Small machine builders, laboratories and workshops need a single straight axis to carry a tool or workpiece in dispensers, test rigs and light gantries. They want a ready ball screw linear slide, sold without a motor. They bolt on their own stepper, limit switches and cables.

The slide lies flat on a machine bed and is held from below by M4 screws in two rows 20 mm apart, at any place along its length. It works indoors, under falling dust and small chips. It must be possible to grease it without removing the load. Limit switches must fit on its side with M3 screws.

It is a cheap product. The maker is a small machine shop. It can pay for simple tooling that lasts for years, but not for moulds or casting tools. Its fitters have no time to align parts with gauges.

Given interfaces:
- NEMA 23 motor: 56.4 mm square, holes on a 47.14 mm square, pilot 38.1 x 1.6 mm, shaft 6.35 mm
- NEMA 17 motor: holes on a 31 mm square, pilot 22 x 2 mm, shaft 5 mm
- Buyer's load plate: six M4 screws, 25 mm apart in two rows 60 mm apart

| Target | Value |
|---|---|
| Yearly volume | 1,500 |
| Travel | at least 170 mm |
| Length without motor | at most 360 mm |
| Width x height without motor | at most 75 x 80 mm |
| Mass without motor | at most 2 kg |
| Payload, lying flat, centred | 20 kg |
| Thrust with a 1 N m NEMA 23 stepper | 300 N |
| Speed | at least 50 mm/s |
| Travel per full motor step (1.8°) | at most 0.03 mm |
| Repeatability | within 0.1 mm |

**Design reasoning**

**What the loads ask**

The payload presses down with 20 x 9.81 = 196 N. The thrust of 300 N may act at the load face, above the screw, so it also tips the carriage. The worst steady case is a motor that stalls against a stop. With a 5 mm lead and no losses, 1 N m gives 2π x 1 / 0.005 = 1,260 N. The thrust path has to survive that.

**Choosing the layout**

| Question | Chosen | Alternative, and why it loses |
|---|---|---|
| Motor | in line with the screw | Beside the base on a belt: the plate that carries it is about 42 + 56.4 = 98 mm wide, over the 75 mm limit |
| Guide | one profile rail under the screw | Two 8 mm rods held at their ends: 100 N on each sags 0.3 mm over 290 mm even with built-in ends, and three shafts need aligning |
| Lead | 5 mm | 10 mm: a full step is 0.05 mm. 2 mm: 50 mm/s needs 1,500 rpm, where a stepper is weak |
| Thrust bearing | in its own block inside the base | In the motor plate: taking the plate off to change motors would free the screw |
| Dirt | fixed cover, with the carriage reaching round it | Bellows folding to a fifth: at 170 mm travel each folds to 170 / 4 = 42.5 mm, and 297 + 2 x 42.5 = 382 mm is too long |

The length adds up as follows: 10 mm motor plate, 47 mm for coupling and thrust bearing, 193 mm travel, 60 mm carriage and 10 mm far plate, or 320 mm in all. The guide block stays wholly on its 250 mm rail at both stops.

**Stacking screw over rail**

The rail seat is 12 mm above the underside and the guide block's top is at 25 mm. Four short M3 screws hold the carriage to the block, with heads that end at 30 mm. The 28 mm ball nut sits directly above them. With the screw axis at 42.5 mm, the nut clears the heads by about 0.5 mm. The screws therefore go in first, through deep holes from above, and the nut follows.

This height also suits the motor. The NEMA 23 body ends 14.3 mm above the underside, just above the counterbores of the screws that hold the motor plate.

**Torque from motor to load**

At 90% efficiency, 300 N needs 300 x 0.005 / (2π x 0.9) = 0.27 N m, about a quarter of the motor's 1 N m. At 50 mm/s the screw turns at 600 rpm. The screw's thinnest section is the 6.35 mm coupling seat, where 1 N m gives 16 x 1,000 / (π x 6.35³) = 20 MPa.

A rigid clamp coupling adds no backlash and is cheap, but it takes up no offset. Dowels therefore place the motor plate, and the coupling is clamped before a NEMA 23's screws are tightened.

**Holding the thrust**

One sealed double-row angular contact bearing, 8 x 22 x 11 mm, takes thrust both ways. The far bearing, a 6900, can float by 1 mm, so heat does not strain the screw.

The bearing block is an angle, with its foot lying under the coupling in space that is otherwise empty. The thrust acts 30.5 mm above the seat. Two M5 screws at 4.5 N m clamp with about 4.5 / (0.2 x 0.005) = 4,500 N each. About the nearer edge, their levers are 14.2 and 25.2 mm, so the block tips at 4,500 x 39.4 / 30.5 = 5,800 N, against 1,260 N at stall.

**Carrying the load past the cover**

The load rows are 60 mm apart and the cover is 50 mm wide, so two wings rise outside it to 62 mm, 2.5 mm above its top. Each wing hangs from a web 3.5 mm thick. Half the payload, about 100 N, acts 9 mm from the web's middle. The pocket for the nut's flange leaves 51.5 mm of the web well joined: 900 / (51.5 x 3.5² / 6) = 9 MPa.

Thrust at the load face tips the carriage with 300 x 19.5 mm = 5.9 N m. Over the guide block's 32.4 mm of steel that is a couple of 180 N, which is why the long block is chosen.

The cover has no screws. Two springy ribs catch under brows on the bearing block and the far plate.

**Pieces and how 1,500 a year shapes them**

Base, carriage and cover are long or constant in section, and none has a closed cavity, so each needs only a simple extrusion die. An aluminium base weighs about 600 mm² x 300 mm x 2.7 g/cm³ = 0.49 kg. In steel it would weigh 1.4 kg and take the slide to 2.7 kg.

| Piece | Material | Process | What that asks of the shape |
|---|---|---|---|
| Base | 6063-T6 | extruded, sawn, milled, drilled | all slots run end to end |
| Carriage | 6063-T6 | extruded, sawn, milled, bored | keel milled first as the datum |
| Cover | 6063-T6 | extruded, sawn | no holes |
| Bearing block | 6061-T6 | extruded angle, sawn, milled | bearing seat open to one side |
| Motor plate, far plate | 6061-T6 | milled from flat bar | corners to suit a cutter |
| Bearing cap | steel C45 | milled, zinc plated | recess from one side |
| Locknut | 11SMnPb30 | turned, milled, drilled | thread and bearing face in one chucking |

Aluminium is anodised, with seats and threads masked. The ball screw with its nut, the guide, bearings, coupling, circlip, grease nipple, dowels, slot nuts and screws are bought. The screw's ends and the nut's low flange are made to drawing.

**Assembly without gauges**

The rail groove and bearing block seat are cut in one plane and one clamping. Block and end plates each sit on two dowels: a round hole places the piece and a slot clocks it.

1. Press in the dowels, screw down the rail and slide the nuts into the slots.
2. Run the guide block on from the far end and screw the carriage to it.
3. Fit the bearing and cap to the block, then the block to the base.
4. Pass the screw, with its nut and far bearing, through the carriage from the far end. Fit the locknut.
5. Run the carriage up to the bearing block and tighten the nut's flange. The nut has about 0.16 mm of room all round, so it finds the screw's axis.
6. Fit far plate, coupling, motor plate and cover.

The slide has no cables. Four M3 nuts wait in a side slot for the buyer's switches. For greasing, the carriage goes to the far stop and a needle nozzle reaches nut and guide through two 4 mm holes in the far plate. Cover and load stay on.

**Verdict on each target**

| Target | Verdict |
|---|---|
| Volume 1,500 | suited to simple dies and milling; not costed |
| Travel 170 mm | met: 193 mm between stops |
| Length 360 mm | met: 320 mm |
| 75 x 80 mm | met: 67 x 70.3 mm |
| Mass 2 kg | met by estimate: 1.8 kg; to be weighed |
| Payload 20 kg | to be tested: the wings' webs see 9 MPa, but the carriage's thin walls round the nut and the guide's life are unproven |
| Thrust 300 N | met in the drive: 0.27 of 1 N m; the carriage under thrust and payload together is to be tested |
| Speed 50 mm/s | to be tested with the buyer's motor, which must still give 0.27 N m at 600 rpm |
| Step 0.03 mm | met: 5 / 200 = 0.025 mm |
| Repeatability 0.1 mm | to be tested |
| Motors | NEMA 23 met: M4 threads on a 47.14 mm square, recess 38.15 x 1.7 mm, coupling bore 6.35 mm; NEMA 17 fits the plate but needs a coupling with a 5 mm bore |
| Bed, load plate and switches | met: two bottom slots 20 mm apart, six M4 threads, M3 nuts in a side slot |
| Falling dirt | met from straight above, but for a gap of up to 1 mm at the cover's motor end; the sides stay open |
| Greasing under load | met: through the far plate, at the far stop |

**Trade-offs and open points**

- The stops have no buffer. An overrun at 1,000 rpm is estimated at 3.2 kN, close to the thrust bearing's estimated 3.5 kN. At the far plate, whose two M4 screws sit low, it pulls each with about 3,200 x 42.2 / (2 x 9.7) = 7.0 kN, and class 8.8 yields at 5.6 kN. Buyers must fit limit switches, but this stays open: before release the stops need buffers, which aren't in the model yet. The 23 mm of spare travel has room for them.
- The screw can be driven back, so upright use needs a motor with a brake.
- An offset of 0.05 mm left at the rigid coupling puts an estimated 76 N on the motor's front bearing. Buyers have yet to say whether their motor allows it. A NEMA 17 cannot settle on the screw's axis, as it is tightened before its coupling. A motor that does not allow the load needs a flexible coupling instead of the rigid one.
- A NEMA 17 is screwed on from the plate's inner face, so the plate has to come off.
- The load threads have only 1 mm of metal on their inner side, and the carriage's walls round the nut go down to 1.35 mm at the sides and 0.85 mm on top. Their strength, and a tightening torque for the load screws, must be worked out before release.
- The carriage can pinch fingers at both stops, and the buyer's machine has to guard them, which no buyer has confirmed yet. A printed sheet of mounting instructions, packed with each slide, has to say so and also call for the limit switches and, in upright use, the brake. The sheet is not among the product's pieces yet.

design.py (build123d, millimetres) builds the pieces and their assembly, and ends with product, the parts list, where each made piece names the folder of its shop programs. Its other words: bodies: what moves as one, the first standing still; joins: how the copies of a body hold; joints: a tree, each at 0 in the pose drawn; flexible: thin and springy; stops: copies that meet at the end of a range; couples: gears, screws, belts and cables; order: each copy with the way it comes from, and how far; show: about six seconds of the product at work; beside: lies by the product; carries: the load of its use; yearly: how many are made in a year; spec: the ratings, loads, sizes and flows of such a product; tools: tool points with their payload; unit: two parts of one bought reducer or screw. Part 1 of 2:

FILE: design.py
"""Ball screw linear slide, 16 x 5 screw over one MGN12 rail, sold without a motor."""

import math

from build123d import *


# The base's motor end is at x = 0, and the slide runs toward -x.
AXIS_Z = 42.5  # screw axis above the underside
LEAD_IN = 0.3  # chamfer at bores and seats
RUNNING_GAP = 0.04  # balls, wipers and seals
PROFILE_R = 0.4  # least radius of an extrusion
CORNER_R = 2.6  # inside corners of milled outlines

# ISO metric screws: thread, pitch, tap drill, clearance hole, counterbore
M2, M2_PITCH, M2_CLEAR = 2, 0.4, 2.2
M2_5, M2_5_PITCH, M2_5_CORE = 2.5, 0.45, 2.05
M3, M3_PITCH, M3_CORE, M3_CLEAR, M3_CBORE = 3, 0.5, 2.5, 3.4, 6.2
M4, M4_PITCH, M4_CORE, M4_CLEAR, M4_CBORE = 4, 0.7, 3.3, 4.5, 8
M5, M5_PITCH, M5_CORE, M5_CLEAR = 5, 0.8, 4.2, 5.5
M3_CSINK = 6.8  # ISO 10642 head
SOCKET_HEAD = {M2: (3.8, 2, 1.5), M3: (5.5, 3, 2.5), M4: (7, 4, 3), M5: (8.5, 5, 4)}  # ISO 4762: across, high, key
SUNK_HEAD = {M3: (6.72, 1.86, 2)}  # ISO 10642
SET_SCREW_KEY = {M2: 0.9, M2_5: 1.3}  # ISO 4026
HEX_NUT = {M3: (5.5, 2.4)}  # ISO 4032: across flats, high
DRILL_POINT = 118

# ISO 2338 dowels, pressed into the base. The piece on them has one round hole that places it and one slot that clocks it
PLATE_DOWEL, BLOCK_DOWEL = (3, 10, 3.5), (4, 12, 6)  # across, long, and how far it stands out
DOWEL_PRESS, DOWEL_PLAY, DOWEL_SLOT = 0.02, 0.02, 1
DOWEL_ROOM, REAM_STOCK = 0.5, 0.2  # beyond a dowel's end, and again beyond the reamer's; what the drill leaves

# Base
BASE_L, BASE_W, BASE_H = 300, 42, 44
LEDGE_Z, LEDGE_R = 23, 1.2
WALLS_W, WALL_T = 36, 1.8
CHANNEL_W, FLOOR_Z = 28.6, 13
SEAT_Z = 12  # milled plane under rail and bearing block
SEAT_W, SEAT_L, SEAT_R = 29.4, 50, 6.5  # seat of the bearing block
SIDE_SLOT_Z = 17.5
SIDE_SLOT = (3.4, 1.2, 5.7, 3.4)  # opening, lip, width and depth for ISO 4032 M3 nuts
FOOT_SLOT = (6.2, 1.8, 11, 4.3, 2.5)  # slot 6 of the 20 series, with its taper: takes slide-in and drop-in T-nuts
FOOT_SLOT_Y = 10
END_SCREW_Y, END_SCREW_Z = 17, 10
END_THREAD, END_DRILL = 10, 12.5
END_DOWEL_Y, END_DOWEL_Z = 18, 5
SENSOR_NUTS, SENSOR_NUT_PITCH = 4, 6.5
MOUNTING_NUT_X = (-70, -270)  # for the buyer's bolts
T_NUT, T_NUT_L = (5.8, 1.2, 10, 3, 1.8), 10  # neck, its height, width, thickness and taper

# Guide: MGN12 rail and MGN12H block
RAIL_W, RAIL_H, RAIL_L, RAIL_PITCH, RAIL_HOLES = 12, 8, 250, 25, 10
RAIL_X = -173
RAIL_HOLE, RAIL_CBORE, RAIL_CBORE_DEPTH = 3.5, 6, 4.5
RAIL_PLAY, RAIL_THREAD, RAIL_DRILL = 0.1, 7.5, 9
TRACK_Z, TRACK_BALL = 5.8, 2.4
GUIDE_W, GUIDE_H, GUIDE_UNDER, GUIDE_GAP = 27, 13, 3, 0.4
GUIDE_STEEL_L, GUIDE_CAP_T, GUIDE_WIPER_T = 32.4, 5, 1.5
GUIDE_HOLES, GUIDE_THREAD = 20, 3.5
WIPER_SCREW_Y, WIPER_SCREW_Z, WIPER_SCREW_L, WIPER_THREAD = 7.5, 10.4, 10, 4.5
OIL_HOLE, OIL_HOLE_Z = 2, 10.5

# End plates: two dowels set each true to the screw, so it comes off and goes back without aligning
PLATE_T, PLATE_R = 10, 2.5
PLATE_Z = 0.3  # their lower edges are raised so that the slide bears on the base alone
PLATE_CBORE_DEPTH = 4.5
MOTOR_PLATE_W, MOTOR_PLATE_H = 55, 70
NEMA23_HOLES, NEMA23_PILOT, NEMA23_DEPTH = 47.14, 38.15, 1.7  # NEMA 23: holds the 38.1 x 1.6 pilot over 1
NEMA17_HOLES, NEMA17_PILOT = 31, 22.05  # NEMA 17: holds the 22 x 2 pilot over 0.7
NEMA17_BODY, NEMA17_DEPTH = 42.5, 0.5
PILOT_EDGE = 0.1  # only broken: the motor's pilot brings its own lead-in
NEMA17_CBORE_DEPTH = 3.5  # this motor is screwed on while the plate is off its dowels; the heads sink clear of the base
FAR_PLATE_W, FAR_PLATE_H = 50, 60
RELIEF_DEPTH, RELIEF_Z = 7, 39.8
FAR_BEARING, FAR_RING_D = (10, 22, 6), 13.8  # 6900, and the outside of its inner ring
FAR_SEAT_DEPTH, FAR_HOLE = 7, 18  # the outer ring floats by 1
GREASE_HOLE = 4  # at the far stop a needle nozzle reaches ball nut and guide block, with cover and load on

# The head that carries the cover, on bearing block and far plate
HEAD_Z, HEAD_TOP_W, HEAD_R = 58.5, 41.4, 0.8
BROW_W, BROW_Z = 43, 53.7  # the cover's ribs snap under it
NECK_W, NECK_Z, NECK_R = 39.8, 51.3, 2.1  # to the corners, before they are rounded
EAR_W, EAR_Z, EAR_R = 47.6, 49.5, 1.5  # the skirts hang 0.2 clear of the ears

# Fixed support: an angle whose foot lies along the thrust, under the coupling
BLOCK_X, BLOCK_T = -32.5, 10  # its face toward the coupling
FOOT_L, FOOT_T, FOOT_R = 42, 11, 2
BLOCK_SCREW_X, BLOCK_DOWEL_X = (-26, -15), (-37.5, -6.5)  # between the foot slots; the screws take 4.5 N m
BLOCK_PLAY, EAR_GAP = 0.4, 0.5
BLOCK_SHOULDER, BLOCK_HOLE = 1.5, 15  # bears on the outer ring only
FIXED_BEARING = (8, 22, 11)  # 30/8-2RS, two rows in angular contact, sealed on both sides
RING_D, RING_GAP, RING_FACE = 12, 0.2, 1.5  # outside of the inner ring, gap to the cage, face of the outer ring
CAP_W, CAP_H, CAP_T, CAP_R = 30, 24, 4.3, 4
CAP_GAP, CAP_PLAY = 0.2, 0.2  # the cap bears on the outer ring, never on the block; its screws take 0.4 N m
CAP_HOLES = (22, 16)
CAP_THREAD, CAP_DRILL = 6.5, 7.5
LOCKNUT_D, LOCKNUT_L, LOCKNUT_FLATS = 13, 8, 12
LOCKNUT_THREAD, LOCKNUT_PITCH = 8, 1
LOCKNUT_TURN = -25
SET_SCREW_L, SET_SCREW_AT, SET_SCREW_TURN = 2.5, 5, 45  # flush with the nut, and clear of block and flats

# Ball screw 1605 and its nut
SCREW_D, LEAD, GROOVE_R, GROOVE_CENTRE_D = 16, 5, 1.7, 16.4
GROOVE_PHASE = 0.5
FAR_LAND_D, FAR_LAND, FIXED_LAND_D, FIXED_LAND = 12.8, 0.7, 11.6, 3.5  # shoulders for the inner rings
FAR_JOURNAL, FIXED_JOURNAL = 8.5, 9.5  # the locknut's thread runs out in the fixed journal, with no relief to notch it
FAR_PRESS = 0.01  # the far bearing is pressed on; the fixed one slips on and is clamped
COUPLING_SEAT_L = 10
CIRCLIP_GROOVE, CIRCLIP_SLOT, CIRCLIP_T = 9.6, 1.1, 1  # DIN 471 10
CIRCLIP_D, CIRCLIP_SHIFT, CIRCLIP_LUG, CIRCLIP_EYE, CIRCLIP_EYES = 12.6, 0.3, 3.2, 1.5, (1.9, 6)
NUT_D, NUT_L, NUT_BORE, NUT_PLAY = 28, 42, 16.4, 0.03
FLANGE_T, FLANGE_PCD, FLANGE_ANGLES, FLANGE_RIM = 5, 34, (20, 160, 225, 315), 3  # cut down to pass between the walls
SEAL_D, SEAL_T, SEAL_SCREW_L = 22, 5, 2.5
INSERT_L, INSERT_W, INSERT_PITCH = 11, 6, 6.7
NIPPLE_DROP, NIPPLE_BOSS, NIPPLE_PORT = 14.5, 5.2, 3.5  # grease port in the flange, under the screw
GREASE_WAY, GREASE_ANGLE, GREASE_WAY_AT, GREASE_WAY_L = 1.2, 28, 15.4, 18  # drilled through the port, past the seal, to the balls
NIPPLE_FLATS, NIPPLE_H, NIPPLE_L, NIPPLE_FUNNEL = 5, 2.5, 3, 3.5  # DIN 3405 M3

# Coupling
COUPLING_D, COUPLING_L, COUPLING_X = 20, 25, -25.5
COUPLING_BORE = 6.35  # NEMA 23 shaft; a slide for a NEMA 17 is ordered with a 5 bore in the motor's hub
COUPLING_SLIT, COUPLING_TURN = 1.2, -3
CLAMP_PITCH, CLAMP_OFFSET, CLAMP_SEAT, CLAMP_CBORE = 14, 6, 2, 6

# Carriage
CARRIAGE_X = -123.5
CARRIAGE_L, CARRIAGE_W = 60, 67
WING_T, WING_TOP_Z, WING_FOOT_Z, WING_EDGE = 6.5, 62, 34, 0.5
HUMP_W, HUMP_TOP_W, HUMP_Z = 45.6, 28, 57.5
SKIRT_SLOT_Z = 39.5
WALL_SLOT_W, WALL_SLOT_Z = 38.6, 45
KEEL_W = 31  # reaches down between the base's walls to the guide block
KEEL_LIP, GUIDE_PLAY = 1, 0.1  # two lips place it on the guide block
SCREW_HOLE = 17.5
NUT_ROOM_D = 28.3  # the ball nut finds the screw's axis before its flange is tightened
LOAD_PITCH, LOAD_ROWS = 25, 60
LOAD_THREAD, LOAD_DRILL = 8, 10.5
GUIDE_SCREW_GRIP = 2  # their heads lie under the ball nut
POCKET_DEPTH, POCKET_R, NUT_BORE_DEPTH = 8.5, 3.3, 46.5
FLANGE_THREAD, FLANGE_DRILL = 5.8, 6.8

# Cover
COVER_L, COVER_W, COVER_H, COVER_T, COVER_R = 306, 50, 18, 1, 1.8
RIBS_APART, RIB_DROP, RIB_SLANT, RIB_R = 42.2, 5.5, 35, 0.45  # each tip passes its brow by 0.4 and stays sprung under it; the die holds the gap to 0.2 each way
COVER_AT, COVER_TURN = (-152.5, -93.5), 0.9

# Sizes that follow
GUIDE_TOP_Z = SEAT_Z + GUIDE_H
KEEL_Z = GUIDE_TOP_Z - KEEL_LIP
SHOULDER_X = BLOCK_X - BLOCK_SHOULDER - FIXED_BEARING[2]  # the screw's thrust shoulder
FOOT_TOP_Z = SEAT_Z + FOOT_T
BLOCK_W = SEAT_W - BLOCK_PLAY
BLOCK_SEAT_DEPTH = BLOCK_T - BLOCK_SHOULDER
CAP_RECESS = FIXED_BEARING[2] - BLOCK_SEAT_DEPTH - CAP_GAP
CAP_X = BLOCK_X - BLOCK_T - CAP_GAP - CAP_T
LOCKNUT_X = BLOCK_X - BLOCK_SHOULDER
THREAD_X = SHOULDER_X + FIXED_JOURNAL
THREAD_END_X = LOCKNUT_X + LOCKNUT_L + LEAD_IN
NUT_X = CARRIAGE_X - CARRIAGE_L / 2 + POCKET_DEPTH  # the face that the flange bears on
TRAVEL = (-BASE_L - CARRIAGE_X + CARRIAGE_L / 2, CAP_X - CARRIAGE_X - CARRIAGE_L / 2)
SIDES = (-1, 1)
END_SCREWS = [(side * END_SCREW_Y, END_SCREW_Z) for side in SIDES]
RAIL_SCREW_X = [(k - (RAIL_HOLES - 1) / 2) * RAIL_PITCH for k in range(RAIL_HOLES)]
END_DOWELS = [(side * END_DOWEL_Y, END_DOWEL_Z) for side in SIDES]
BASE_ENDS = ((0, 1), (-BASE_L, -1))  # x, and the way that the end looks
GREASE_HOLES = [(0, AXIS_Z - NIPPLE_DROP), (0, SEAT_Z + OIL_HOLE_Z)]
LOAD_HOLES = [(k * LOAD_PITCH, side * LOAD_ROWS / 2) for side in SIDES for k in (-side, 0, side)]
FLANGE_HOLES = [(FLANGE_PCD / 2 * math.cos(math.radians(a)), FLANGE_PCD / 2 * math.sin(math.radians(a))) for a in FLANGE_ANGLES]
SEAL_X = (SEAL_T / 2 - FLANGE_T, NUT_L - FLANGE_T - SEAL_T / 2)
WIPER_SCREWS = [(side * WIPER_SCREW_Y, WIPER_SCREW_Z) for side in SIDES]
POCKET_TOP = FLANGE_HOLES[0][1] + POCKET_R


def square(width, height=None, centre=(0, 0)):
    """The four corners of a hole pattern."""
    return [(centre[0] + a * width / 2, centre[1] + b * (height or width) / 2) for a, b in ((-1, -1), (1, -1), (1, 1), (-1, 1))]


def across(x, y, z, facing):
    """The mouth of a hole along x, in a face that looks toward facing (1 or -1)."""
    return Plane((x, y, z), z_dir=(facing, 0, 0)).location


def point_length(diameter):
    return diameter / 2 / math.tan(math.radians(DRILL_POINT / 2))


def blind_hole(*steps):
    """A hole from z = 0 down, as (diameter, depth) steps, that ends in the drill's point."""
    corners, top = [(0, 0)], 0
    for diameter, depth in steps:
        corners += [(diameter / 2, -top), (diameter / 2, -depth)]
        top = depth
    with BuildPart(mode=Mode.PRIVATE) as hole:
        with BuildSketch(Plane.XZ):
            Polygon(*corners, (0, -top - point_length(steps[-1][0])), align=None)
        revolve(axis=Axis.Z)
    return hole.part


def pressed_depth(dowel):
    """How deep the base is reamed for a dowel."""
    return dowel[1] - dowel[2] + DOWEL_ROOM


def seat_depth(dowel):
    """How deep the piece that sits on a dowel is reamed or slotted."""
    return dowel[2] + DOWEL_ROOM


def reamed_hole(dowel, fit, depth):
    """A dowel's hole from z = 0 down, with its lead-in."""
    bore = dowel[0] + fit
    with BuildPart(mode=Mode.PRIVATE) as hole:
        add(blind_hole((bore, depth), (dowel[0] - REAM_STOCK, depth + DOWEL_ROOM)))
        Cone(bore / 2, bore / 2 + LEAD_IN, LEAD_IN, align=(Align.CENTER, Align.CENTER, Align.MAX))
    return hole.part


def dowel_seats(dowel, apart):
    """From z = 0 down: the round hole at the origin, and the slot further along x."""
    bore = dowel[0] + DOWEL_PLAY
    with BuildPart(mode=Mode.PRIVATE) as seats:
        with BuildSketch(Plane.XY.offset(-LEAD_IN)) as slot:
            with Locations((apart, 0)):
                SlotCenterToCenter(DOWEL_SLOT, bore)
        extrude(amount=LEAD_IN - seat_depth(dowel))
        extrude(slot.sketch, amount=LEAD_IN, taper=-45)
        add(reamed_hole(dowel, DOWEL_PLAY, seat_depth(dowel)))
    return seats.part


def both_sides(half):
    """The corners (y, z, radius) of a symmetric outline, from those of its +y half."""
    return half + [(-y, z, r) for y, z, r in reversed(half)]


def rounded_outline(corners):
    """A face through corners (u, v, radius)."""
    with BuildSketch(mode=Mode.PRIVATE) as outline:
        Polygon(*[(u, v) for u, v, _ in corners], align=None)
        for radius in sorted({r for _, _, r in corners if r}):
            chosen = [Vector(u, v) for u, v, r in corners if r == radius]
            fillet([p for p in outline.vertices() if any((Vector(p) - c).length < 1e-6 for c in chosen)], radius)
    return outline.sketch


def t_slot(opening, lip, width, depth, taper=0):
    """The corners (along the face, into the metal) of a nut slot, or of a T-nut."""
    half = [(opening / 2, 0), (opening / 2, lip), (width / 2, lip), (width / 2, lip + depth - taper)]
    if taper:
        half.append((width / 2 - taper, lip + depth))
    return [(-a, b) for a, b in half] + half[::-1]


def base_corners():
    r, wall_in = PROFILE_R, WALLS_W / 2 - WALL_T
    return both_sides([
        *[(FOOT_SLOT_Y + a, b, r) for a, b in t_slot(*FOOT_SLOT)],
        (BASE_W / 2, 0, r),
        *[(BASE_W / 2 - b, SIDE_SLOT_Z + a, r) for a, b in t_slot(*SIDE_SLOT)],
        (BASE_W / 2, LEDGE_Z, LEDGE_R), (WALLS_W / 2, LEDGE_Z, LEDGE_R),
        (WALLS_W / 2, BASE_H, r), (wall_in, BASE_H, r),
        (wall_in, LEDGE_Z, LEDGE_R), (CHANNEL_W / 2, LEDGE_Z, r), (CHANNEL_W / 2, FLOOR_Z, r),
    ])


def make_base():
    """Origin on the underside, at the motor end."""
    rail_hole = blind_hole((M3, RAIL_THREAD), (M3_CORE, RAIL_DRILL))
    end_hole = blind_hole((M4, END_THREAD), (M4_CORE, END_DRILL))
    with BuildPart() as base:
        with BuildSketch(Plane.YZ):
            add(rounded_outline(base_corners()))
        extrude(amount=-BASE_L)
        # Rail groove and bearing block seat in one plane
        with BuildSketch(Plane.XY.offset(SEAT_Z)):
            with Locations((-BASE_L / 2, 0)):
                Rectangle(BASE_L, RAIL_W + RAIL_PLAY)
            RectangleRounded(2 * SEAT_L, SEAT_W, SEAT_R)
        extrude(amount=BASE_H, mode=Mode.SUBTRACT)
        with Locations(*[(RAIL_X + x, 0, SEAT_Z) for x in RAIL_SCREW_X]):
            add(rail_hole, mode=Mode.SUBTRACT)
        with Locations(*[(x, 0, SEAT_Z) for x in BLOCK_SCREW_X]):
            Hole(M5 / 2, SEAT_Z)
        with Locations(*[(x, 0, SEAT_Z) for x in BLOCK_DOWEL_X]):
            add(reamed_hole(BLOCK_DOWEL, -DOWEL_PRESS, pressed_depth(BLOCK_DOWEL)), mode=Mode.SUBTRACT)
        for x, facing in BASE_ENDS:
            with Locations(*[across(x, y, z, facing) for y, z in END_SCREWS]):
                add(end_hole, mode=Mode.SUBTRACT)
            with Locations(*[across(x, y, z, facing) for y, z in END_DOWELS]):
                add(reamed_hole(PLATE_DOWEL, -DOWEL_PRESS, pressed_depth(PLATE_DOWEL)), mode=Mode.SUBTRACT)
    return base.part


def rim(part, x, diameter):
    """The round edge of that diameter in the face at x."""
    return [e for e in part.edges().filter_by(GeomType.CIRCLE) if abs(e.radius - diameter / 2) < 1e-6 and abs(e.arc_center.X - x) < 1e-6]


def plate_seats(facing):
    """The dowel seats in a plate's face at x = 0, which looks toward facing."""
    return Plane((0, *END_DOWELS[0]), x_dir=(0, 1, 0), z_dir=(facing, 0, 0)) * dowel_seats(PLATE_DOWEL, 2 * END_DOWEL_Y)


def make_motor_plate():
    """Origin in the face that meets the base, at the level of the base's underside."""
    with BuildPart() as plate:
        with BuildSketch(Plane.YZ):
            with Locations((0, PLATE_Z)):
                RectangleRounded(MOTOR_PLATE_W, MOTOR_PLATE_H, PLATE_R, align=(Align.CENTER, Align.MIN))
        extrude(amount=PLATE_T)
        chamfer(plate.edges().filter_by(Plane.YZ), LEAD_IN)
        # NEMA 17: recess for the body and bore for the pilot. NEMA 23: recess for the pilot
        with BuildSketch(Plane.YZ.offset(PLATE_T)):
            with Locations((0, AXIS_Z)):
                RectangleRounded(NEMA17_BODY, NEMA17_BODY, CORNER_R)
        extrude(amount=-NEMA17_DEPTH, mode=Mode.SUBTRACT)
        with Locations(across(PLATE_T, 0, AXIS_Z, 1)):
            CounterBoreHole(NEMA17_PILOT / 2, NEMA23_PILOT / 2, NEMA23_DEPTH)
        chamfer(rim(plate, PLATE_T - NEMA23_DEPTH, NEMA17_PILOT) + rim(plate, PLATE_T - NEMA17_DEPTH, NEMA23_PILOT), PILOT_EDGE)
        with Locations(*[across(PLATE_T, y, z, 1) for y, z in square(NEMA23_HOLES, centre=(0, AXIS_Z))]):
            Hole(M4 / 2)
        with Locations(*[across(0, y, z, -1) for y, z in square(NEMA17_HOLES, centre=(0, AXIS_Z))]):
            CounterBoreHole(M3_CLEAR / 2, M3_CBORE / 2, NEMA17_CBORE_DEPTH)
        with Locations(*[across(PLATE_T, y, z, 1) for y, z in END_SCREWS]):
            CounterBoreHole(M4_CLEAR / 2, M4_CBORE / 2, PLATE_CBORE_DEPTH)
        add(plate_seats(-1), mode=Mode.SUBTRACT)
    return plate.part


def head_corners():
    """From the ear up: the neck that takes the cover's rib, the brow that holds it, and the ramp that leads it in."""
    return [(EAR_W / 2, EAR_Z, EAR_R), (NECK_W / 2, NECK_Z, NECK_R), (BROW_W / 2, BROW_Z, HEAD_R), (HEAD_TOP_W / 2, HEAD_Z, HEAD_R)]


def relief_corners():
    """The line above which the far plate is cut back for the cover."""
    return both_sides([(FAR_PLATE_W / 2 + 3 * CORNER_R, RELIEF_Z, 0), (EAR_W / 2, RELIEF_Z, NECK_R), *head_corners()])


def make_far_plate():
    """Origin in the face that meets the base, at the level of the base's underside."""
    with BuildPart() as plate:
        with BuildSketch(Plane.YZ):
            with Locations((0, PLATE_Z)):
                RectangleRounded(FAR_PLATE_W, FAR_PLATE_H, PLATE_R, align=(Align.CENTER, Align.MIN))
        extrude(amount=-PLATE_T)
        chamfer(plate.edges().group_by(Axis.X)[0], LEAD_IN)
        with BuildSketch(Plane.YZ):
            add(rounded_outline([(FAR_PLATE_W, FAR_PLATE_H + 1, 0), *relief_corners(), (-FAR_PLATE_W, FAR_PLATE_H + 1, 0)]))
        extrude(amount=-RELIEF_DEPTH, mode=Mode.SUBTRACT)
        with Locations(across(0, 0, AXIS_Z, 1)):
            CounterBoreHole(FAR_HOLE / 2, FAR_BEARING[1] / 2, FAR_SEAT_DEPTH)
        chamfer(rim(plate, 0, FAR_BEARING[1]), LEAD_IN)
        with Locations(*[across(-PLATE_T, y, z, -1) for y, z in END_SCREWS]):
            CounterBoreHole(M4_CLEAR / 2, M4_CBORE / 2, PLATE_CBORE_DEPTH)
        with Locations(*[across(0, y, z, 1) for y, z in GREASE_HOLES]):
            Hole(GREASE_HOLE / 2)
        add(plate_seats(1), mode=Mode.SUBTRACT)
    return plate.part


def block_corners():
    ear_z = BASE_H + EAR_GAP
    return both_sides([(BLOCK_W / 2, SEAT_Z, 0), (BLOCK_W / 2, ear_z, CORNER_R), (EAR_W / 2, ear_z, PROFILE_R), *head_corners()])


def angle_corners(stock=0):
    """The corners (z, x, radius) of the block's side view. With stock, as extruded: only the inside of the angle stays unmilled."""
    r = PROFILE_R if stock else 0
    under, top, heel, toe = SEAT_Z - stock, HEAD_Z + stock, -BLOCK_T - stock, FOOT_L - BLOCK_T + stock
    return [(under, heel, r), (top, heel, r), (top, 0, r), (FOOT_TOP_Z, 0, FOOT_R), (FOOT_TOP_Z, toe, r), (under, toe, r)]


def make_bearing_block():
    """Origin in the face toward the coupling, at the level of the base's underside."""
    cap_hole = blind_hole((M3, CAP_THREAD), (M3_CORE, CAP_DRILL))
    with BuildPart() as block:
        with BuildSketch(Plane.ZX):
            add(rounded_outline(angle_corners()))
        extrude(amount=EAR_W, both=True)
        with BuildSketch(Plane.YZ):
            add(rounded_outline(block_corners()))
        extrude(amount=FOOT_L, both=True, mode=Mode.INTERSECT)
        chamfer([*block.edges().group_by(Axis.X)[0], *block.edges().group_by(Axis.Z)[0]], LEAD_IN)
        with Locations(across(-BLOCK_T, 0, AXIS_Z, -1)):
            CounterBoreHole(BLOCK_HOLE / 2, FIXED_BEARING[1] / 2, BLOCK_SEAT_DEPTH)
        chamfer(rim(block, -BLOCK_T, FIXED_BEARING[1]), LEAD_IN)
        with Locations(*[across(-BLOCK_T, y, z, -1) for y, z in square(*CAP_HOLES, (0, AXIS_Z))]):
            add(cap_hole, mode=Mode.SUBTRACT)
        with Locations(*[(x - BLOCK_X, 0, FOOT_TOP_Z) for x in BLOCK_SCREW_X]):
            Hole(M5_CLEAR / 2, FOOT_T)
        with Locations(Location((BLOCK_DOWEL_X[0] - BLOCK_X, 0, SEAT_Z), (180, 0, 0))):
            add(dowel_seats(BLOCK_DOWEL, BLOCK_DOWEL_X[1] - BLOCK_DOWEL_X[0]), mode=Mode.SUBTRACT)
    return block.part


def make_bearing_cap():
    """Origin on the screw axis, in the face that stops the carriage"""
    with BuildPart() as cap:
        with BuildSketch(Plane.YZ):
            RectangleRounded(CAP_W, CAP_H, CAP_R)
        extrude(amount=CAP_T)
        with Locations(across(CAP_T, 0, 0, 1)):
            CounterBoreHole(BLOCK_HOLE / 2, (FIXED_BEARING[1] + CAP_PLAY) / 2, CAP_RECESS)
        chamfer(rim(cap, CAP_T, FIXED_BEARING[1] + CAP_PLAY), LEAD_IN)
        with Locations(*[across(0, y, z, -1) for y, z in square(*CAP_HOLES)]):
            CounterSinkHole(M3_CLEAR / 2, M3_CSINK / 2, counter_sink_angle=90)
    return cap.part


def carriage_corners(stock=0):
    """With stock, as extruded: the keel and the wing tops are milled flat afterwards."""
    r, wing_in, top = PROFILE_R, CARRIAGE_W / 2 - WING_T, WING_TOP_Z + stock
    milled = r if stock else 0
    return both_sides([
        (KEEL_W / 2, KEEL_Z - stock, milled), (KEEL_W / 2, WALL_SLOT_Z, 2 * r),
        (WALL_SLOT_W / 2, WALL_SLOT_Z, 2 * r), (WALL_SLOT_W / 2, WING_FOOT_Z, r),
        (CARRIAGE_W / 2, WING_FOOT_Z, r), (CARRIAGE_W / 2, top, milled), (wing_in, top, milled),
        (wing_in, SKIRT_SLOT_Z, 2 * r), (HUMP_W / 2, SKIRT_SLOT_Z, 2 * r),
        (HUMP_W / 2, HUMP_Z - (HUMP_W - HUMP_TOP_W) / 2, r), (HUMP_TOP_W / 2, HUMP_Z, r),
    ])


def make_carriage():
    """Origin under its middle, at the level of the base's underside."""
    far_end = -CARRIAGE_L / 2
    load_hole = blind_hole((M4, LOAD_THREAD), (M4_CORE, LOAD_DRILL))
    flange_hole = blind_hole((M3, FLANGE_THREAD), (M3_CORE, FLANGE_DRILL))
    with BuildPart() as carriage:
        with BuildSketch(Plane.YZ):
            add(rounded_outline(carriage_corners()))
        extrude(amount=CARRIAGE_L / 2, both=True)
        chamfer(carriage.edges().filter_by(Axis.X).group_by(Axis.Z)[-1], WING_EDGE)
        # Seat for the guide block
        with BuildSketch(Plane.XY.offset(GUIDE_TOP_Z)):
            Rectangle(CARRIAGE_L, GUIDE_W + GUIDE_PLAY)
        extrude(amount=-KEEL_LIP, mode=Mode.SUBTRACT)
        with Locations(*[(x, y, WING_TOP_Z) for x, y in LOAD_HOLES]):
            add(load_hole, mode=Mode.SUBTRACT)
        with Locations(*[(x, y, HUMP_Z) for x, y in square(GUIDE_HOLES)]):
            CounterBoreHole(M3_CLEAR / 2, M3_CBORE / 2, HUMP_Z - GUIDE_TOP_Z - GUIDE_SCREW_GRIP)
        # Bore for the ball nut, and a pocket that sinks its flange and screws
        with Locations(across(far_end, 0, AXIS_Z, -1)):
            CounterBoreHole(SCREW_HOLE / 2, NUT_ROOM_D / 2, NUT_BORE_DEPTH)
        chamfer(rim(carriage, far_end, NUT_ROOM_D), LEAD_IN)
        with BuildSketch(Plane.YZ.offset(far_end)):
            with Locations((0, AXIS_Z + POCKET_TOP)):
                RectangleRounded(WALL_SLOT_W, AXIS_Z, POCKET_R, align=(Align.CENTER, Align.MAX))
        extrude(amount=POCKET_DEPTH, mode=Mode.SUBTRACT)
        with Locations(*[across(far_end + POCKET_DEPTH, y, AXIS_Z + z, -1) for y, z in FLANGE_HOLES]):
            add(flange_hole, mode=Mode.SUBTRACT)
    return carriage.part


def cover_corners():
    """A springy rib slants down and inward from each upper corner."""
    skirt_in, under, r = COVER_W / 2 - COVER_T, COVER_H - COVER_T, PROFILE_R
    sin, cos, half = math.sin(math.radians(RIB_SLANT)), math.cos(math.radians(RIB_SLANT)), COVER_T / 2
    tip = [(RIBS_APART / 2 + half * (1 - sin - side * cos), under - RIB_DROP + half * (side * sin - cos), RIB_R) for side in (1, -1)]
    root = [(skirt_in, z + (skirt_in - y) * cos / sin, r) for y, z, _ in tip]
    return both_sides([
        (skirt_in, under, COVER_R - COVER_T), root[0], *tip, root[1],
        (skirt_in, 0, r), (COVER_W / 2, 0, r), (COVER_W / 2, COVER_H, COVER_R),
    ])


def make_cover():
    """Origin under its middle, level with the skirts' edges."""
    with BuildPart() as cover:
        with BuildSketch(Plane.YZ):
            add(rounded_outline(cover_corners()))
        extrude(amount=COVER_L / 2, both=True)
    return cover.part


def make_locknut():
    with BuildPart() as nut:
        Cylinder(LOCKNUT_D / 2, LOCKNUT_L, align=(Align.CENTER, Align.CENTER, Align.MIN))
        chamfer(nut.edges().filter_by(GeomType.CIRCLE), LEAD_IN)
        Hole(LOCKNUT_THREAD / 2)
        # Spanner flats and the set screw's hole
        Box(LOCKNUT_FLATS, 2 * LOCKNUT_D, 3 * LOCKNUT_L, mode=Mode.INTERSECT)
        with BuildSketch(Plane.XZ.rotated((0, 0, SET_SCREW_TURN))):
            with Locations((0, SET_SCREW_AT)):
                Circle(M2_5 / 2)
        extrude(amount=-LOCKNUT_D, mode=Mode.SUBTRACT)
    return nut.part


# Bought parts


def make_ball_screw():
    """Rolled 16 x 5, right hand, with machined ends. Origin on its axis, at the base's motor end."""
    far_end, clip = -BASE_L - FAR_JOURNAL, -BASE_L - FAR_BEARING[2]
    start, end = -BASE_L + FAR_LAND, SHOULDER_X - FIXED_LAND
    steps = [
        (FAR_BEARING[0], clip - CIRCLIP_SLOT), (CIRCLIP_GROOVE, clip), (FAR_BEARING[0] + FAR_PRESS, -BASE_L), (FAR_LAND_D, start), (SCREW_D, end),
        (FIXED_LAND_D, SHOULDER_X), (FIXED_BEARING[0], THREAD_END_X), (COUPLING_BORE, COUPLING_X + COUPLING_SEAT_L),
    ]
    corners, x = [(far_end, 0)], far_end
    for diameter, to in steps:
        corners += [(x, diameter / 2), (to, diameter / 2)]
        x = to
    with BuildPart(mode=Mode.PRIVATE) as groove:
        with BuildLine():
            turn = Helix(LEAD, LEAD, GROOVE_CENTRE_D / 2, direction=(1, 0, 0))
        with BuildSketch(Plane(turn @ 0, x_dir=turn @ 0, z_dir=Vector(1, 0, 0).cross(turn @ 0))):
            Circle(GROOVE_R)
        sweep(is_frenet=True)
    with BuildPart() as screw:
        with BuildSketch():
            Polygon(*corners, (x, 0), align=None)
        revolve(axis=Axis.X)
        chamfer([*rim(screw, far_end, FAR_BEARING[0]), *rim(screw, THREAD_END_X, LOCKNUT_THREAD), *rim(screw, x, COUPLING_BORE)], LEAD_IN)
        with Locations(*[(-BASE_L - 2 * LEAD + GROOVE_PHASE + k * LEAD, 0, 0) for k in range(int((end - start) / LEAD) + 4)]):
            add(groove.part, mode=Mode.SUBTRACT)
    return screw.part


def insert_places():
    """Three return inserts, evenly round the nut and a little over one lead apart."""
    return [Rot(120 * k, 0, 0) * Pos((NUT_L - FLANGE_T) / 2 + (k - 1) * INSERT_PITCH, 0, 0) for k in range(3)]


def make_return_insert():
    with BuildPart() as insert:
        with BuildSketch():
            SlotOverall(INSERT_L, INSERT_W, rotation=45)
        extrude(amount=NUT_D)
        Cylinder(NUT_D / 2 - LEAD_IN, NUT_L, rotation=(0, 90, 0), mode=Mode.INTERSECT)
        Cylinder(NUT_BORE / 2, NUT_L, rotation=(0, 90, 0), mode=Mode.SUBTRACT)
    return insert.part


def make_ball_nut():
    """A 1605 nut with a low flange made to drawing. Origin on its axis, in the face that the flange bears with; no balls or raceway"""
    (upper_y, upper_z), (lower_y, lower_z) = FLANGE_HOLES[0], FLANGE_HOLES[3]
    with BuildPart() as nut:
        with BuildSketch(Plane.YZ.offset(-FLANGE_T)):
            Circle((NUT_D - NUT_PLAY) / 2)
        extrude(amount=NUT_L)
        chamfer(nut.edges().sort_by(Axis.X)[-1], 2 * LEAD_IN)
        with BuildSketch(Plane.YZ):
            with Locations((0, upper_z)):
                SlotCenterToCenter(2 * upper_y, 2 * FLANGE_RIM)
            with Locations((0, (upper_z + lower_z) / 2)):
                RectangleRounded(2 * (lower_y + FLANGE_RIM), upper_z - lower_z + 2 * FLANGE_RIM, FLANGE_RIM)
            with Locations((0, -NIPPLE_DROP)):
                Circle(NIPPLE_BOSS / 2)
        extrude(amount=-FLANGE_T)
        with Locations(*[across(0, y, z, 1) for y, z in FLANGE_HOLES]):
            Hole(M3_CLEAR / 2)
        with Locations(across(-FLANGE_T, 0, 0, -1), across(NUT_L - FLANGE_T, 0, 0, 1)):
            CounterBoreHole(NUT_BORE / 2, SEAL_D / 2, SEAL_T, NUT_L)
        with Locations(*[(x, 0, NUT_D / 2) for x in SEAL_X]):
            Hole(M2 / 2, NUT_D / 4)
        with Locations(across(-FLANGE_T, 0, -NIPPLE_DROP, -1)):
            Hole(M3 / 2, NIPPLE_PORT)
        with Locations(Location((-FLANGE_T, 0, -GREASE_WAY_AT), (0, -90 - GREASE_ANGLE, 0))):
            Hole(GREASE_WAY / 2, GREASE_WAY_L)
        for place in insert_places():
            with BuildSketch(Plane(place)):
                SlotOverall(INSERT_L, INSERT_W, rotation=45)
            extrude(amount=NUT_D, mode=Mode.SUBTRACT)
    return nut.part


def make_grease_nipple():
    """Funnel type. Origin in the face that bears; no ball or spring"""
    with BuildPart() as nipple:
        with BuildSketch():
            RegularPolygon(NIPPLE_FLATS / 2, 6, major_radius=False)
        extrude(amount=NIPPLE_H)
        Cylinder(M3 / 2, NIPPLE_L, align=(Align.CENTER, Align.CENTER, Align.MAX))
        with Locations((0, 0, NIPPLE_H)):
            CounterSinkHole(GREASE_WAY / 2, NIPPLE_FUNNEL / 2, counter_sink_angle=90)
    return nipple.part


def make_ring(bore, outside, width, edge=0):
    """A seal or a bearing ring, along z from 0."""
    with BuildPart() as ring:
        Cylinder(outside / 2, width, align=(Align.CENTER, Align.CENTER, Align.MIN))
        if edge:
            chamfer(ring.edges().filter_by(GeomType.CIRCLE), edge)
        Hole(bore / 2)
    return ring.part


def make_outer_ring(size, inner_d):
    """The outer ring; balls, cage and seals or shields are one web below its faces"""
    _, outside, width = size
    with BuildPart() as ring:
        add(make_ring(inner_d + 2 * RING_GAP, outside, width, LEAD_IN))
        with Locations((0, 0, 0), (0, 0, width)):
            Cylinder(outside / 2 - RING_FACE, 2 * LEAD_IN, mode=Mode.SUBTRACT)
    return ring.part


def make_circlip():
    """DIN 471 10 x 1."""
    with BuildPart() as clip:
        with BuildSketch():
            with Locations((0, -CIRCLIP_SHIFT)):
                Circle(CIRCLIP_D / 2)
            with Locations(*[(side * CIRCLIP_EYES[0], CIRCLIP_EYES[1]) for side in SIDES]):
                Circle(CIRCLIP_LUG / 2)
                Circle(CIRCLIP_EYE / 2, mode=Mode.SUBTRACT)
            Circle(CIRCLIP_GROOVE / 2, mode=Mode.SUBTRACT)
            Rectangle(CIRCLIP_T, CIRCLIP_D, align=(Align.CENTER, Align.MIN), mode=Mode.SUBTRACT)
        extrude(amount=CIRCLIP_T)
    return clip.part


def make_coupling():
    """Rigid clamp coupling: each hub is drawn shut across the long slit. Origin in its middle.
    It is clamped before the motor's screws are tightened, so that the motor settles on the screw's axis within the play of its pilot."""
    with BuildPart() as coupling:
        Cylinder(COUPLING_D / 2, COUPLING_L, rotation=(0, 90, 0))
        chamfer(coupling.edges().filter_by(GeomType.CIRCLE), LEAD_IN)
        Cylinder(COUPLING_BORE / 2, COUPLING_L, rotation=(0, 90, 0), mode=Mode.SUBTRACT)
        Box(COUPLING_L, COUPLING_SLIT, COUPLING_D, align=(Align.CENTER, Align.CENTER, Align.MIN), mode=Mode.SUBTRACT)
        Box(COUPLING_SLIT, COUPLING_D, COUPLING_D, align=(Align.CENTER, Align.MAX, Align.CENTER), mode=Mode.SUBTRACT)
        with Locations(*[Location((side * CLAMP_PITCH / 2, -COUPLING_D / 2, CLAMP_OFFSET), (90, 0, 0)) for side in SIDES]):
            CounterBoreHole(M3_CLEAR / 2, CLAMP_CBORE / 2, COUPLING_D / 2 - CLAMP_SEAT, COUPLING_D / 2)
            Hole(M3 / 2)
    return coupling.part


def make_guide_rail():
    with BuildPart() as rail:
        with BuildSketch(Plane.YZ):
            Rectangle(RAIL_W, RAIL_H, align=(Align.CENTER, Align.MIN))
            chamfer(vertices(), LEAD_IN)
            with Locations(*[(side * RAIL_W / 2, TRACK_Z) for side in SIDES]):
                Circle(TRACK_BALL / 2, mode=Mode.SUBTRACT)
        extrude(amount=RAIL_L / 2, both=True)
        chamfer(rail.edges().filter_by(Plane.YZ), LEAD_IN)
        with Locations(*[(x, 0, RAIL_H) for x in RAIL_SCREW_X]):
            CounterBoreHole(RAIL_HOLE / 2, RAIL_CBORE / 2, RAIL_CBORE_DEPTH)
    return rail.part


def guide_section(less, gap):
    """The section of the block, or of a cap or wiper that is smaller by less, astride the rail."""
    with BuildSketch(mode=Mode.PRIVATE) as section:
        with Locations((0, (GUIDE_H + GUIDE_UNDER) / 2)):
            Rectangle(GUIDE_W - 2 * less, GUIDE_H - GUIDE_UNDER - 2 * less)
        chamfer(section.vertices(), LEAD_IN)
        Rectangle(RAIL_W + 2 * gap, 2 * (RAIL_H + gap), mode=Mode.SUBTRACT)
    return section.sketch


def make_guide_block():
    """Origin under its middle, on the rail's seat."""
    with BuildPart() as block:
        with BuildSketch(Plane.YZ):
            add(guide_section(0, GUIDE_GAP))
            with Locations(*[(side * RAIL_W / 2, TRACK_Z) for side in SIDES]):
                Circle((TRACK_BALL - RUNNING_GAP) / 2)
            with Locations(*[(side * GUIDE_HOLES / 2, TRACK_Z) for side in SIDES]):
                Circle(TRACK_BALL / 2 + 0.1, mode=Mode.SUBTRACT)  # return bores
        extrude(amount=GUIDE_STEEL_L / 2, both=True)
        with Locations(*[(x, y, GUIDE_H) for x, y in square(GUIDE_HOLES)]):
            Hole(M3 / 2, GUIDE_THREAD)
        with Locations(*[across(end * GUIDE_STEEL_L / 2, y, z, end) for end in SIDES for y, z in WIPER_SCREWS]):
            Hole(M2 / 2, WIPER_THREAD)
    return block.part


def make_guide_end(thickness, gap):
    """An end cap or a wiper of the guide block."""
    with BuildPart() as end:
        with BuildSketch(Plane.YZ):
            add(guide_section(LEAD_IN, gap))
            with Locations(*WIPER_SCREWS):
                Circle(M2_CLEAR / 2, mode=Mode.SUBTRACT)
            with Locations((0, OIL_HOLE_Z)):
                Circle(OIL_HOLE / 2, mode=Mode.SUBTRACT)
        extrude(amount=thickness / 2, both=True)
    return end.part


def make_socket_screw(d, length, countersunk=False):
    """ISO 4762, or ISO 10642. Origin in the face that bears on the work, or in the top of a countersunk head."""
    head_d, head_h, key = (SUNK_HEAD if countersunk else SOCKET_HEAD)[d]
    tip = [(d / 2, 0.12 * d - length), (0.38 * d, -length), (0, -length)]
    head = [(0, 0), (head_d / 2, 0), (d / 2, -head_h)] if countersunk else [(0, head_h), (0.45 * head_d, head_h), (head_d / 2, 0.9 * head_h), (head_d / 2, 0), (d / 2, 0)]
    with BuildPart() as screw:
        with BuildSketch(Plane.XZ):
            Polygon(*head, *tip, align=None)
        revolve(axis=Axis.Z)
        with BuildSketch(Plane.XY.offset(head[0][1])):
            RegularPolygon(key / 2, 6, major_radius=False)
        extrude(amount=-0.55 * (head_h + 0.5 * countersunk), mode=Mode.SUBTRACT)
    return screw.part


def make_set_screw(d, length):
    with BuildPart() as screw:
        Cylinder(d / 2, length, align=(Align.CENTER, Align.CENTER, Align.MAX))
        chamfer(screw.edges().sort_by(Axis.Z)[0], 0.12 * d)
        with BuildSketch():
            RegularPolygon(SET_SCREW_KEY[d] / 2, 6, major_radius=False)
        extrude(amount=-0.4 * d, mode=Mode.SUBTRACT)
    return screw.part


def make_hex_nut(d):
    flats, height = HEX_NUT[d]
    with BuildPart() as nut:
        Cylinder(flats / math.sqrt(3), height, align=(Align.CENTER, Align.CENTER, Align.MIN))
        chamfer(nut.edges().filter_by(GeomType.CIRCLE), 0.07 * flats)
        with BuildSketch():
            RegularPolygon(flats / 2, 6, major_radius=False)
        extrude(amount=height, mode=Mode.INTERSECT)
        Hole(d / 2)
    return nut.part


def make_t_nut():
    """M4, for slot 6. Origin in the shoulders that bear on the slot's lips."""
    with BuildPart() as nut:
        with BuildSketch(Plane.YZ):
            with Locations((0, -T_NUT[1])):
                Polygon(*t_slot(*T_NUT), align=None)
        extrude(amount=T_NUT_L / 2, both=True)
        Hole(M4 / 2)
    return nut.part


def make_dowel(dowel):
    """ISO 2338, along z from 0."""
    d, length, _ = dowel
    with BuildPart() as pin:
        Cylinder(d / 2, length, align=(Align.CENTER, Align.CENTER, Align.MIN))
        chamfer(pin.edges().filter_by(GeomType.CIRCLE), 0.1 * d)
    return pin.part

if __name__ == "__main__":
    m3x5, m3x8, m3x10 = (make_socket_screw(M3, length) for length in (5, 8, 10))
    m4x14, m5x20 = make_socket_screw(M4, 14), make_socket_screw(M5, 20)
    plate_dowel, block_dowel = make_dowel(PLATE_DOWEL), make_dowel(BLOCK_DOWEL)
    wiper_screw, seal_screw = make_socket_screw(M2, WIPER_SCREW_L), make_set_screw(M2, SEAL_SCREW_L)
    cap_screw = make_socket_screw(M3, 10, countersunk=True)
    sensor_nut, mounting_nut = make_hex_nut(M3), make_t_nut()
    fixed_inner, fixed_outer = make_ring(FIXED_BEARING[0], RING_D, FIXED_BEARING[2]), make_outer_ring(FIXED_BEARING, RING_D)
    far_inner, far_outer = make_ring(FAR_BEARING[0], FAR_RING_D, FAR_BEARING[2]), make_outer_ring(FAR_BEARING, FAR_RING_D)
    seal, insert = make_ring(SCREW_D + RUNNING_GAP, SEAL_D, SEAL_T), make_return_insert()
    end_cap, wiper = make_guide_end(GUIDE_CAP_T, GUIDE_GAP), make_guide_end(GUIDE_WIPER_T, RUNNING_GAP)

    plus_x, minus_x = Rot(0, 90, 0), Rot(0, -90, 0)  # where a part's own z points
    on_axis = lambda x: Pos(x, 0, AXIS_Z)
    guide_at = Pos(CARRIAGE_X, 0, SEAT_Z)
    locknut_at = on_axis(LOCKNUT_X) * Rot(LOCKNUT_TURN, 0, 0) * plus_x
    coupling_at = on_axis(COUPLING_X + COUPLING_L / 2) * Rot(COUPLING_TURN, 0, 0)

    assembly = Compound(children=[
        Location() * make_base(),  # Base-1
        Location() * make_motor_plate(),  # Motor plate-1
        Pos(-BASE_L, 0, 0) * make_far_plate(),  # Far plate-1
        *[across(x - facing * (PLATE_DOWEL[1] - PLATE_DOWEL[2]), y, z, facing) * plate_dowel for x, facing in BASE_ENDS for y, z in END_DOWELS],  # Plate dowel
        *[Pos(PLATE_T - PLATE_CBORE_DEPTH, y, z) * plus_x * m4x14 for y, z in END_SCREWS],  # Plate screw
        *[Pos(-BASE_L - PLATE_T + PLATE_CBORE_DEPTH, y, z) * minus_x * m4x14 for y, z in END_SCREWS],  # Plate screw
        *[Pos(-(k + 0.5) * SENSOR_NUT_PITCH, SIDE_SLOT[1] - BASE_W / 2, SIDE_SLOT_Z - (SIDE_SLOT[2] - HEX_NUT[M3][0]) / 2) * Rot(-90, 0, 0) * sensor_nut for k in range(SENSOR_NUTS)],  # Sensor nut
        *[Pos(x, side * FOOT_SLOT_Y, FOOT_SLOT[1]) * mounting_nut for x in MOUNTING_NUT_X for side in SIDES],  # Mounting nut
        Pos(RAIL_X, 0, SEAT_Z) * make_guide_rail(),  # Guide rail-1
        *[Pos(RAIL_X + x, 0, SEAT_Z + RAIL_H - RAIL_CBORE_DEPTH) * m3x10 for x in RAIL_SCREW_X],  # Rail screw
        Pos(BLOCK_X, 0, 0) * make_bearing_block(),  # Bearing block-1
        *[Pos(x, 0, SEAT_Z + BLOCK_DOWEL[2] - BLOCK_DOWEL[1]) * block_dowel for x in BLOCK_DOWEL_X],  # Block dowel
        *[Pos(x, 0, FOOT_TOP_Z) * m5x20 for x in BLOCK_SCREW_X],  # Block screw, thread lock
        on_axis(SHOULDER_X) * plus_x * fixed_outer,  # Fixed bearing outer ring-1
        on_axis(SHOULDER_X) * plus_x * fixed_inner,  # Fixed bearing inner ring-1
        on_axis(CAP_X) * make_bearing_cap(),  # Bearing cap-1
        *[Pos(CAP_X, y, z) * minus_x * cap_screw for y, z in square(*CAP_HOLES, (0, AXIS_Z))],  # Cap screw, thread lock
        on_axis(-BASE_L) * minus_x * far_outer,  # Far bearing outer ring-1
        on_axis(-BASE_L) * minus_x * far_inner,  # Far bearing inner ring-1
        on_axis(-BASE_L - FAR_BEARING[2]) * minus_x * make_circlip(),  # Circlip-1
        on_axis(0) * make_ball_screw(),  # Ball screw-1
        locknut_at * make_locknut(),  # Locknut-1
        locknut_at * Rot(0, 0, SET_SCREW_TURN) * Pos(0, LOCKNUT_THREAD / 2 + SET_SCREW_L, SET_SCREW_AT) * Rot(-90, 0, 0) * make_set_screw(M2_5, SET_SCREW_L),  # Set screw, thread lock-1
        coupling_at * make_coupling(),  # Coupling-1
        *[coupling_at * Pos(side * CLAMP_PITCH / 2, -CLAMP_SEAT, CLAMP_OFFSET) * Rot(90, 0, 0) * m3x8 for side in SIDES],  # Clamp screw
        guide_at * make_guide_block(),  # Guide block-1
        *[guide_at * Pos(side * (GUIDE_STEEL_L + GUIDE_CAP_T) / 2, 0, 0) * end_cap for side in SIDES],  # Guide end cap
        *[guide_at * Pos(side * (GUIDE_STEEL_L / 2 + GUIDE_CAP_T + GUIDE_WIPER_T / 2), 0, 0) * wiper for side in SIDES],  # Guide wiper
        *[guide_at * across(end * (GUIDE_STEEL_L / 2 + GUIDE_CAP_T + GUIDE_WIPER_T), y, z, end) * wiper_screw for end in SIDES for y, z in WIPER_SCREWS],  # Wiper screw
        Pos(CARRIAGE_X, 0, 0) * make_carriage(),  # Carriage-1
        *[Pos(x, y, GUIDE_TOP_Z + GUIDE_SCREW_GRIP) * m3x5 for x, y in square(GUIDE_HOLES, centre=(CARRIAGE_X, 0))],  # Guide screw, thread lock
        on_axis(NUT_X) * make_ball_nut(),  # Ball nut-1
        *[on_axis(NUT_X) * place * insert for place in insert_places()],  # Return insert
        *[on_axis(NUT_X + x - SEAL_T / 2) * plus_x * seal for x in SEAL_X],  # Nut seal
        *[on_axis(NUT_X + x) * Pos(0, 0, SEAL_D / 2 + SEAL_SCREW_L) * seal_screw for x in SEAL_X],  # Seal screw
        Pos(NUT_X - FLANGE_T, 0, AXIS_Z - NIPPLE_DROP) * minus_x * make_grease_nipple(),  # Grease nipple-1
        *[Pos(NUT_X - FLANGE_T, y, AXIS_Z + z) * minus_x * m3x10 for y, z in FLANGE_HOLES],  # Flange screw, thread lock
        Pos(*COVER_AT, 0) * Rot(0, 0, COVER_TURN) * make_cover(),  # Cover-1
    ])


def copies(name, count, first=1):
    return [f"{name}-{k}" for k in range(first, first + count)]


def thread(male, d, pitch, start, end):
    return {"male": male, "d": d, "pitch": pitch, "from": list(start), "to": list(end)}


def put(names, way, travel):
    return {"put": names, "from": way, "travel": travel}


BALL_SCREW = "ball screw 1605 C7, 16 x 5, nut 28 x 42, ends and nut flange made to drawing"
GUIDE = "linear guide MGN12H, profile rail 250 long"
THRUST_BEARING = "double-row angular contact bearing 30/8-2RS, 8 x 22 x 11, sealed"
ANODISED = "aluminium"
UP, DOWN, MOTOR_END, FAR_END = [0, 0, 1], [0, 0, -1], [1, 0, 0], [-1, 0, 0]
NUT_PARTS = ["Ball nut-1", *copies("Return insert", 3), *copies("Nut seal", 2), *copies("Seal screw", 2)]
GUIDE_PARTS = ["Guide block-1", *copies("Guide end cap", 2), *copies("Guide wiper", 2), *copies("Wiper screw", 4)]
LOCKNUT_WAY = [0, math.cos(math.radians(LOCKNUT_TURN + SET_SCREW_TURN)), math.sin(math.radians(LOCKNUT_TURN + SET_SCREW_TURN))]
CLAMP_WAY = [0, -math.cos(math.radians(COUPLING_TURN)), -math.sin(math.radians(COUPLING_TURN))]

# The slide is sold bare: it has no motor, supply, sensor or cable, and so no drives.
product = {
    "name": "Ball screw linear slide",
    "yearly": 1500,
    "pieces": {
        "Base": {"folder": "base", "material": "aluminium 6063-T6", "finish": ANODISED},
        "Motor plate": {"folder": "motor_plate", "material": "aluminium 6061-T6", "finish": ANODISED},
        "Far plate": {"folder": "far_plate", "material": "aluminium 6061-T6", "finish": ANODISED},
        "Bearing block": {"folder": "bearing_block", "material": "aluminium 6061-T6", "finish": ANODISED},
        "Bearing cap": {"folder": "bearing_cap", "material": "steel C45", "finish": "zinc steel"},
        "Carriage": {"folder": "carriage", "material": "aluminium 6063-T6", "finish": ANODISED},
        "Cover": {"folder": "cover", "material": "aluminium 6063-T6", "finish": ANODISED},
        "Locknut": {"folder": "locknut", "material": "free-cutting steel 11SMnPb30", "finish": "blackened steel"},
        "Ball screw": {"bought": BALL_SCREW, "material": "bearing steel 100Cr6", "finish": "steel", "grams": 355,
                       "threads": [thread(True, LOCKNUT_THREAD, LOCKNUT_PITCH, (THREAD_X, 0, 0), (THREAD_END_X, 0, 0))]},
        "Ball nut": {"bought": BALL_SCREW, "material": "case-hardening steel 16MnCr5", "finish": "steel", "grams": 130,
                     "threads": [thread(False, M2, M2_PITCH, (x, 0, NUT_D / 2), (x, 0, SEAL_D / 2)) for x in SEAL_X]
                     + [thread(False, M3, M3_PITCH, (-FLANGE_T, 0, -NIPPLE_DROP), (NIPPLE_PORT - FLANGE_T, 0, -NIPPLE_DROP))]},
        "Grease nipple": {"bought": "grease nipple DIN 3405 M3, funnel type", "material": "brass C360", "finish": "brass", "grams": 0.5,
                          "threads": [thread(True, M3, M3_PITCH, (0, 0, 0), (0, 0, -NIPPLE_L))]},
        "Return insert": {"bought": BALL_SCREW, "material": "PA6-GF30", "finish": "red plastic", "grams": 0.4},
        "Nut seal": {"bought": BALL_SCREW, "material": "acetal (POM)", "finish": "white plastic", "grams": 1.2},
        "Seal screw": {"bought": BALL_SCREW, "material": "bolt steel 23MnB4", "finish": "blackened steel", "grams": 0.05,
                       "threads": [thread(True, M2, M2_PITCH, (0, 0, 0), (0, 0, -SEAL_SCREW_L))]},
        "Guide rail": {"bought": GUIDE, "material": "bearing steel 100Cr6", "finish": "steel", "grams": 163},
        "Guide block": {"bought": GUIDE, "material": "bearing steel 100Cr6", "finish": "steel", "grams": 50,
                        "threads": [thread(False, M3, M3_PITCH, (x, y, GUIDE_H), (x, y, GUIDE_H - GUIDE_THREAD)) for x, y in square(GUIDE_HOLES)]
                        + [thread(False, M2, M2_PITCH, (end * GUIDE_STEEL_L / 2, y, z), (end * (GUIDE_STEEL_L / 2 - WIPER_THREAD), y, z)) for end in SIDES for y, z in WIPER_SCREWS]},
        "Guide end cap": {"bought": GUIDE, "material": "acetal (POM)", "finish": "green plastic", "grams": 1.4},
        "Guide wiper": {"bought": GUIDE, "material": "rubber NBR", "finish": "red rubber", "grams": 0.5},
        "Wiper screw": {"bought": GUIDE, "material": "stainless steel 304", "finish": "steel", "grams": 0.4,
                        "threads": [thread(True, M2, M2_PITCH, (0, 0, 0), (0, 0, -WIPER_SCREW_L))]},
        "Fixed bearing outer ring": {"bought": THRUST_BEARING, "material": "bearing steel 100Cr6", "finish": "steel", "grams": 15},
        "Fixed bearing inner ring": {"bought": THRUST_BEARING, "material": "bearing steel 100Cr6", "finish": "steel", "grams": 5},
        "Far bearing outer ring": {"bought": "BEARING 6900"},
        "Far bearing inner ring": {"bought": "BEARING 6900"},
        "Circlip": {"bought": "circlip DIN 471 10 x 1", "material": "spring steel", "finish": "blackened steel", "grams": 0.3, "flexible": True},
        "Coupling": {"bought": "clamp coupling 20 x 25, bores 6.35", "material": "aluminium 7075-T6", "finish": ANODISED, "grams": 17,
                     "threads": [thread(False, M3, M3_PITCH, (side * CLAMP_PITCH / 2, COUPLING_SLIT / 2, CLAMP_OFFSET), (side * CLAMP_PITCH / 2, math.sqrt((COUPLING_D / 2) ** 2 - CLAMP_OFFSET**2), CLAMP_OFFSET)) for side in SIDES]},
        "Set screw, thread lock": {"bought": "ISO4026 M2.5x2.5", "finish": "blackened steel"},
        "Clamp screw": {"bought": "ISO4762 M3x8", "finish": "blackened steel"},
        "Plate screw": {"bought": "ISO4762 M4x14", "finish": "blackened steel"},
        "Block screw, thread lock": {"bought": "ISO4762 M5x20", "finish": "blackened steel"},
        "Plate dowel": {"bought": "ISO2338 3x10"},
        "Block dowel": {"bought": "ISO2338 4x12"},
        "Rail screw": {"bought": "ISO4762 M3x10", "finish": "blackened steel"},
        "Flange screw, thread lock": {"bought": "ISO4762 M3x10", "finish": "blackened steel"},
        "Guide screw, thread lock": {"bought": "ISO4762 M3x5", "finish": "blackened steel"},
        "Cap screw, thread lock": {"bought": "ISO10642 M3x10", "finish": "blackened steel"},
        "Sensor nut": {"bought": "ISO4032 M3"},
        "Mounting nut": {"bought": "T-slot nut M4 for slot 6, 20 series", "material": "mild steel S235", "finish": "zinc steel", "grams": 2.3,
                         "threads": [thread(False, M4, M4_PITCH, (0, 0, -T_NUT[1]), (0, 0, T_NUT[3]))]},
    },
    "bodies": {
        "frame": ["Base-1"],
        "screw": ["Ball screw-1", "Fixed bearing inner ring-1", "Far bearing inner ring-1", "Circlip-1", "Locknut-1", "Set screw, thread lock-1",
                  "Coupling-1", *copies("Clamp screw", 2)],
        "carriage": ["Carriage-1", *GUIDE_PARTS, *NUT_PARTS, "Grease nipple-1", *copies("Guide screw, thread lock", 4), *copies("Flange screw, thread lock", 4)],
    },
    "joins": [
        ["Coupling-1", "Ball screw-1", "clamp"],
        ["Circlip-1", "Ball screw-1", "snap"],
        ["Far bearing inner ring-1", "Ball screw-1", "press"],
        *[[dowel_copy, "Base-1", "press"] for dowel_copy in copies("Plate dowel", 4) + copies("Block dowel", 2)],
        # These nuts slide freely in their slots, shut in by the end plates, until the buyer's screws draw them up
        *[[nut_copy, "Base-1", "rests"] for nut_copy in copies("Sensor nut", SENSOR_NUTS) + copies("Mounting nut", 4)],
    ],
    "joints": [
        {"name": "travel", "type": "slide", "on": "frame", "moves": "carriage", "at": [CARRIAGE_X, 0, SEAT_Z + TRACK_Z], "axis": MOTOR_END, "range": list(TRAVEL)},
        {"name": "screw", "type": "hinge", "on": "frame", "moves": "screw", "at": [LOCKNUT_X - FIXED_BEARING[2] / 2, 0, AXIS_Z], "axis": MOTOR_END},
    ],
    "stops": [
        {"joint": "travel", "at": TRAVEL[0], "between": ["Carriage-1", "Far plate-1"]},
        {"joint": "travel", "at": TRAVEL[1], "between": ["Carriage-1", "Bearing cap-1"]},
    ],
    "couples": [{"follows": "screw", "drive": "travel", "ratio": -360 / LEAD, "between": ["Ball screw-1", "Ball nut-1"], "unit": True}],
    "tools": [{"on": "Carriage-1", "at": [CARRIAGE_X, 0, WING_TOP_Z], "payload_kg": 20}],
    "carries": [{"on": ["Carriage-1"], "newtons": 200}],
    # In use the cover snaps onto bearing block and far plate: one rib is hooked under the brows, and the other side is pressed down
    "beside": ["Cover-1"],
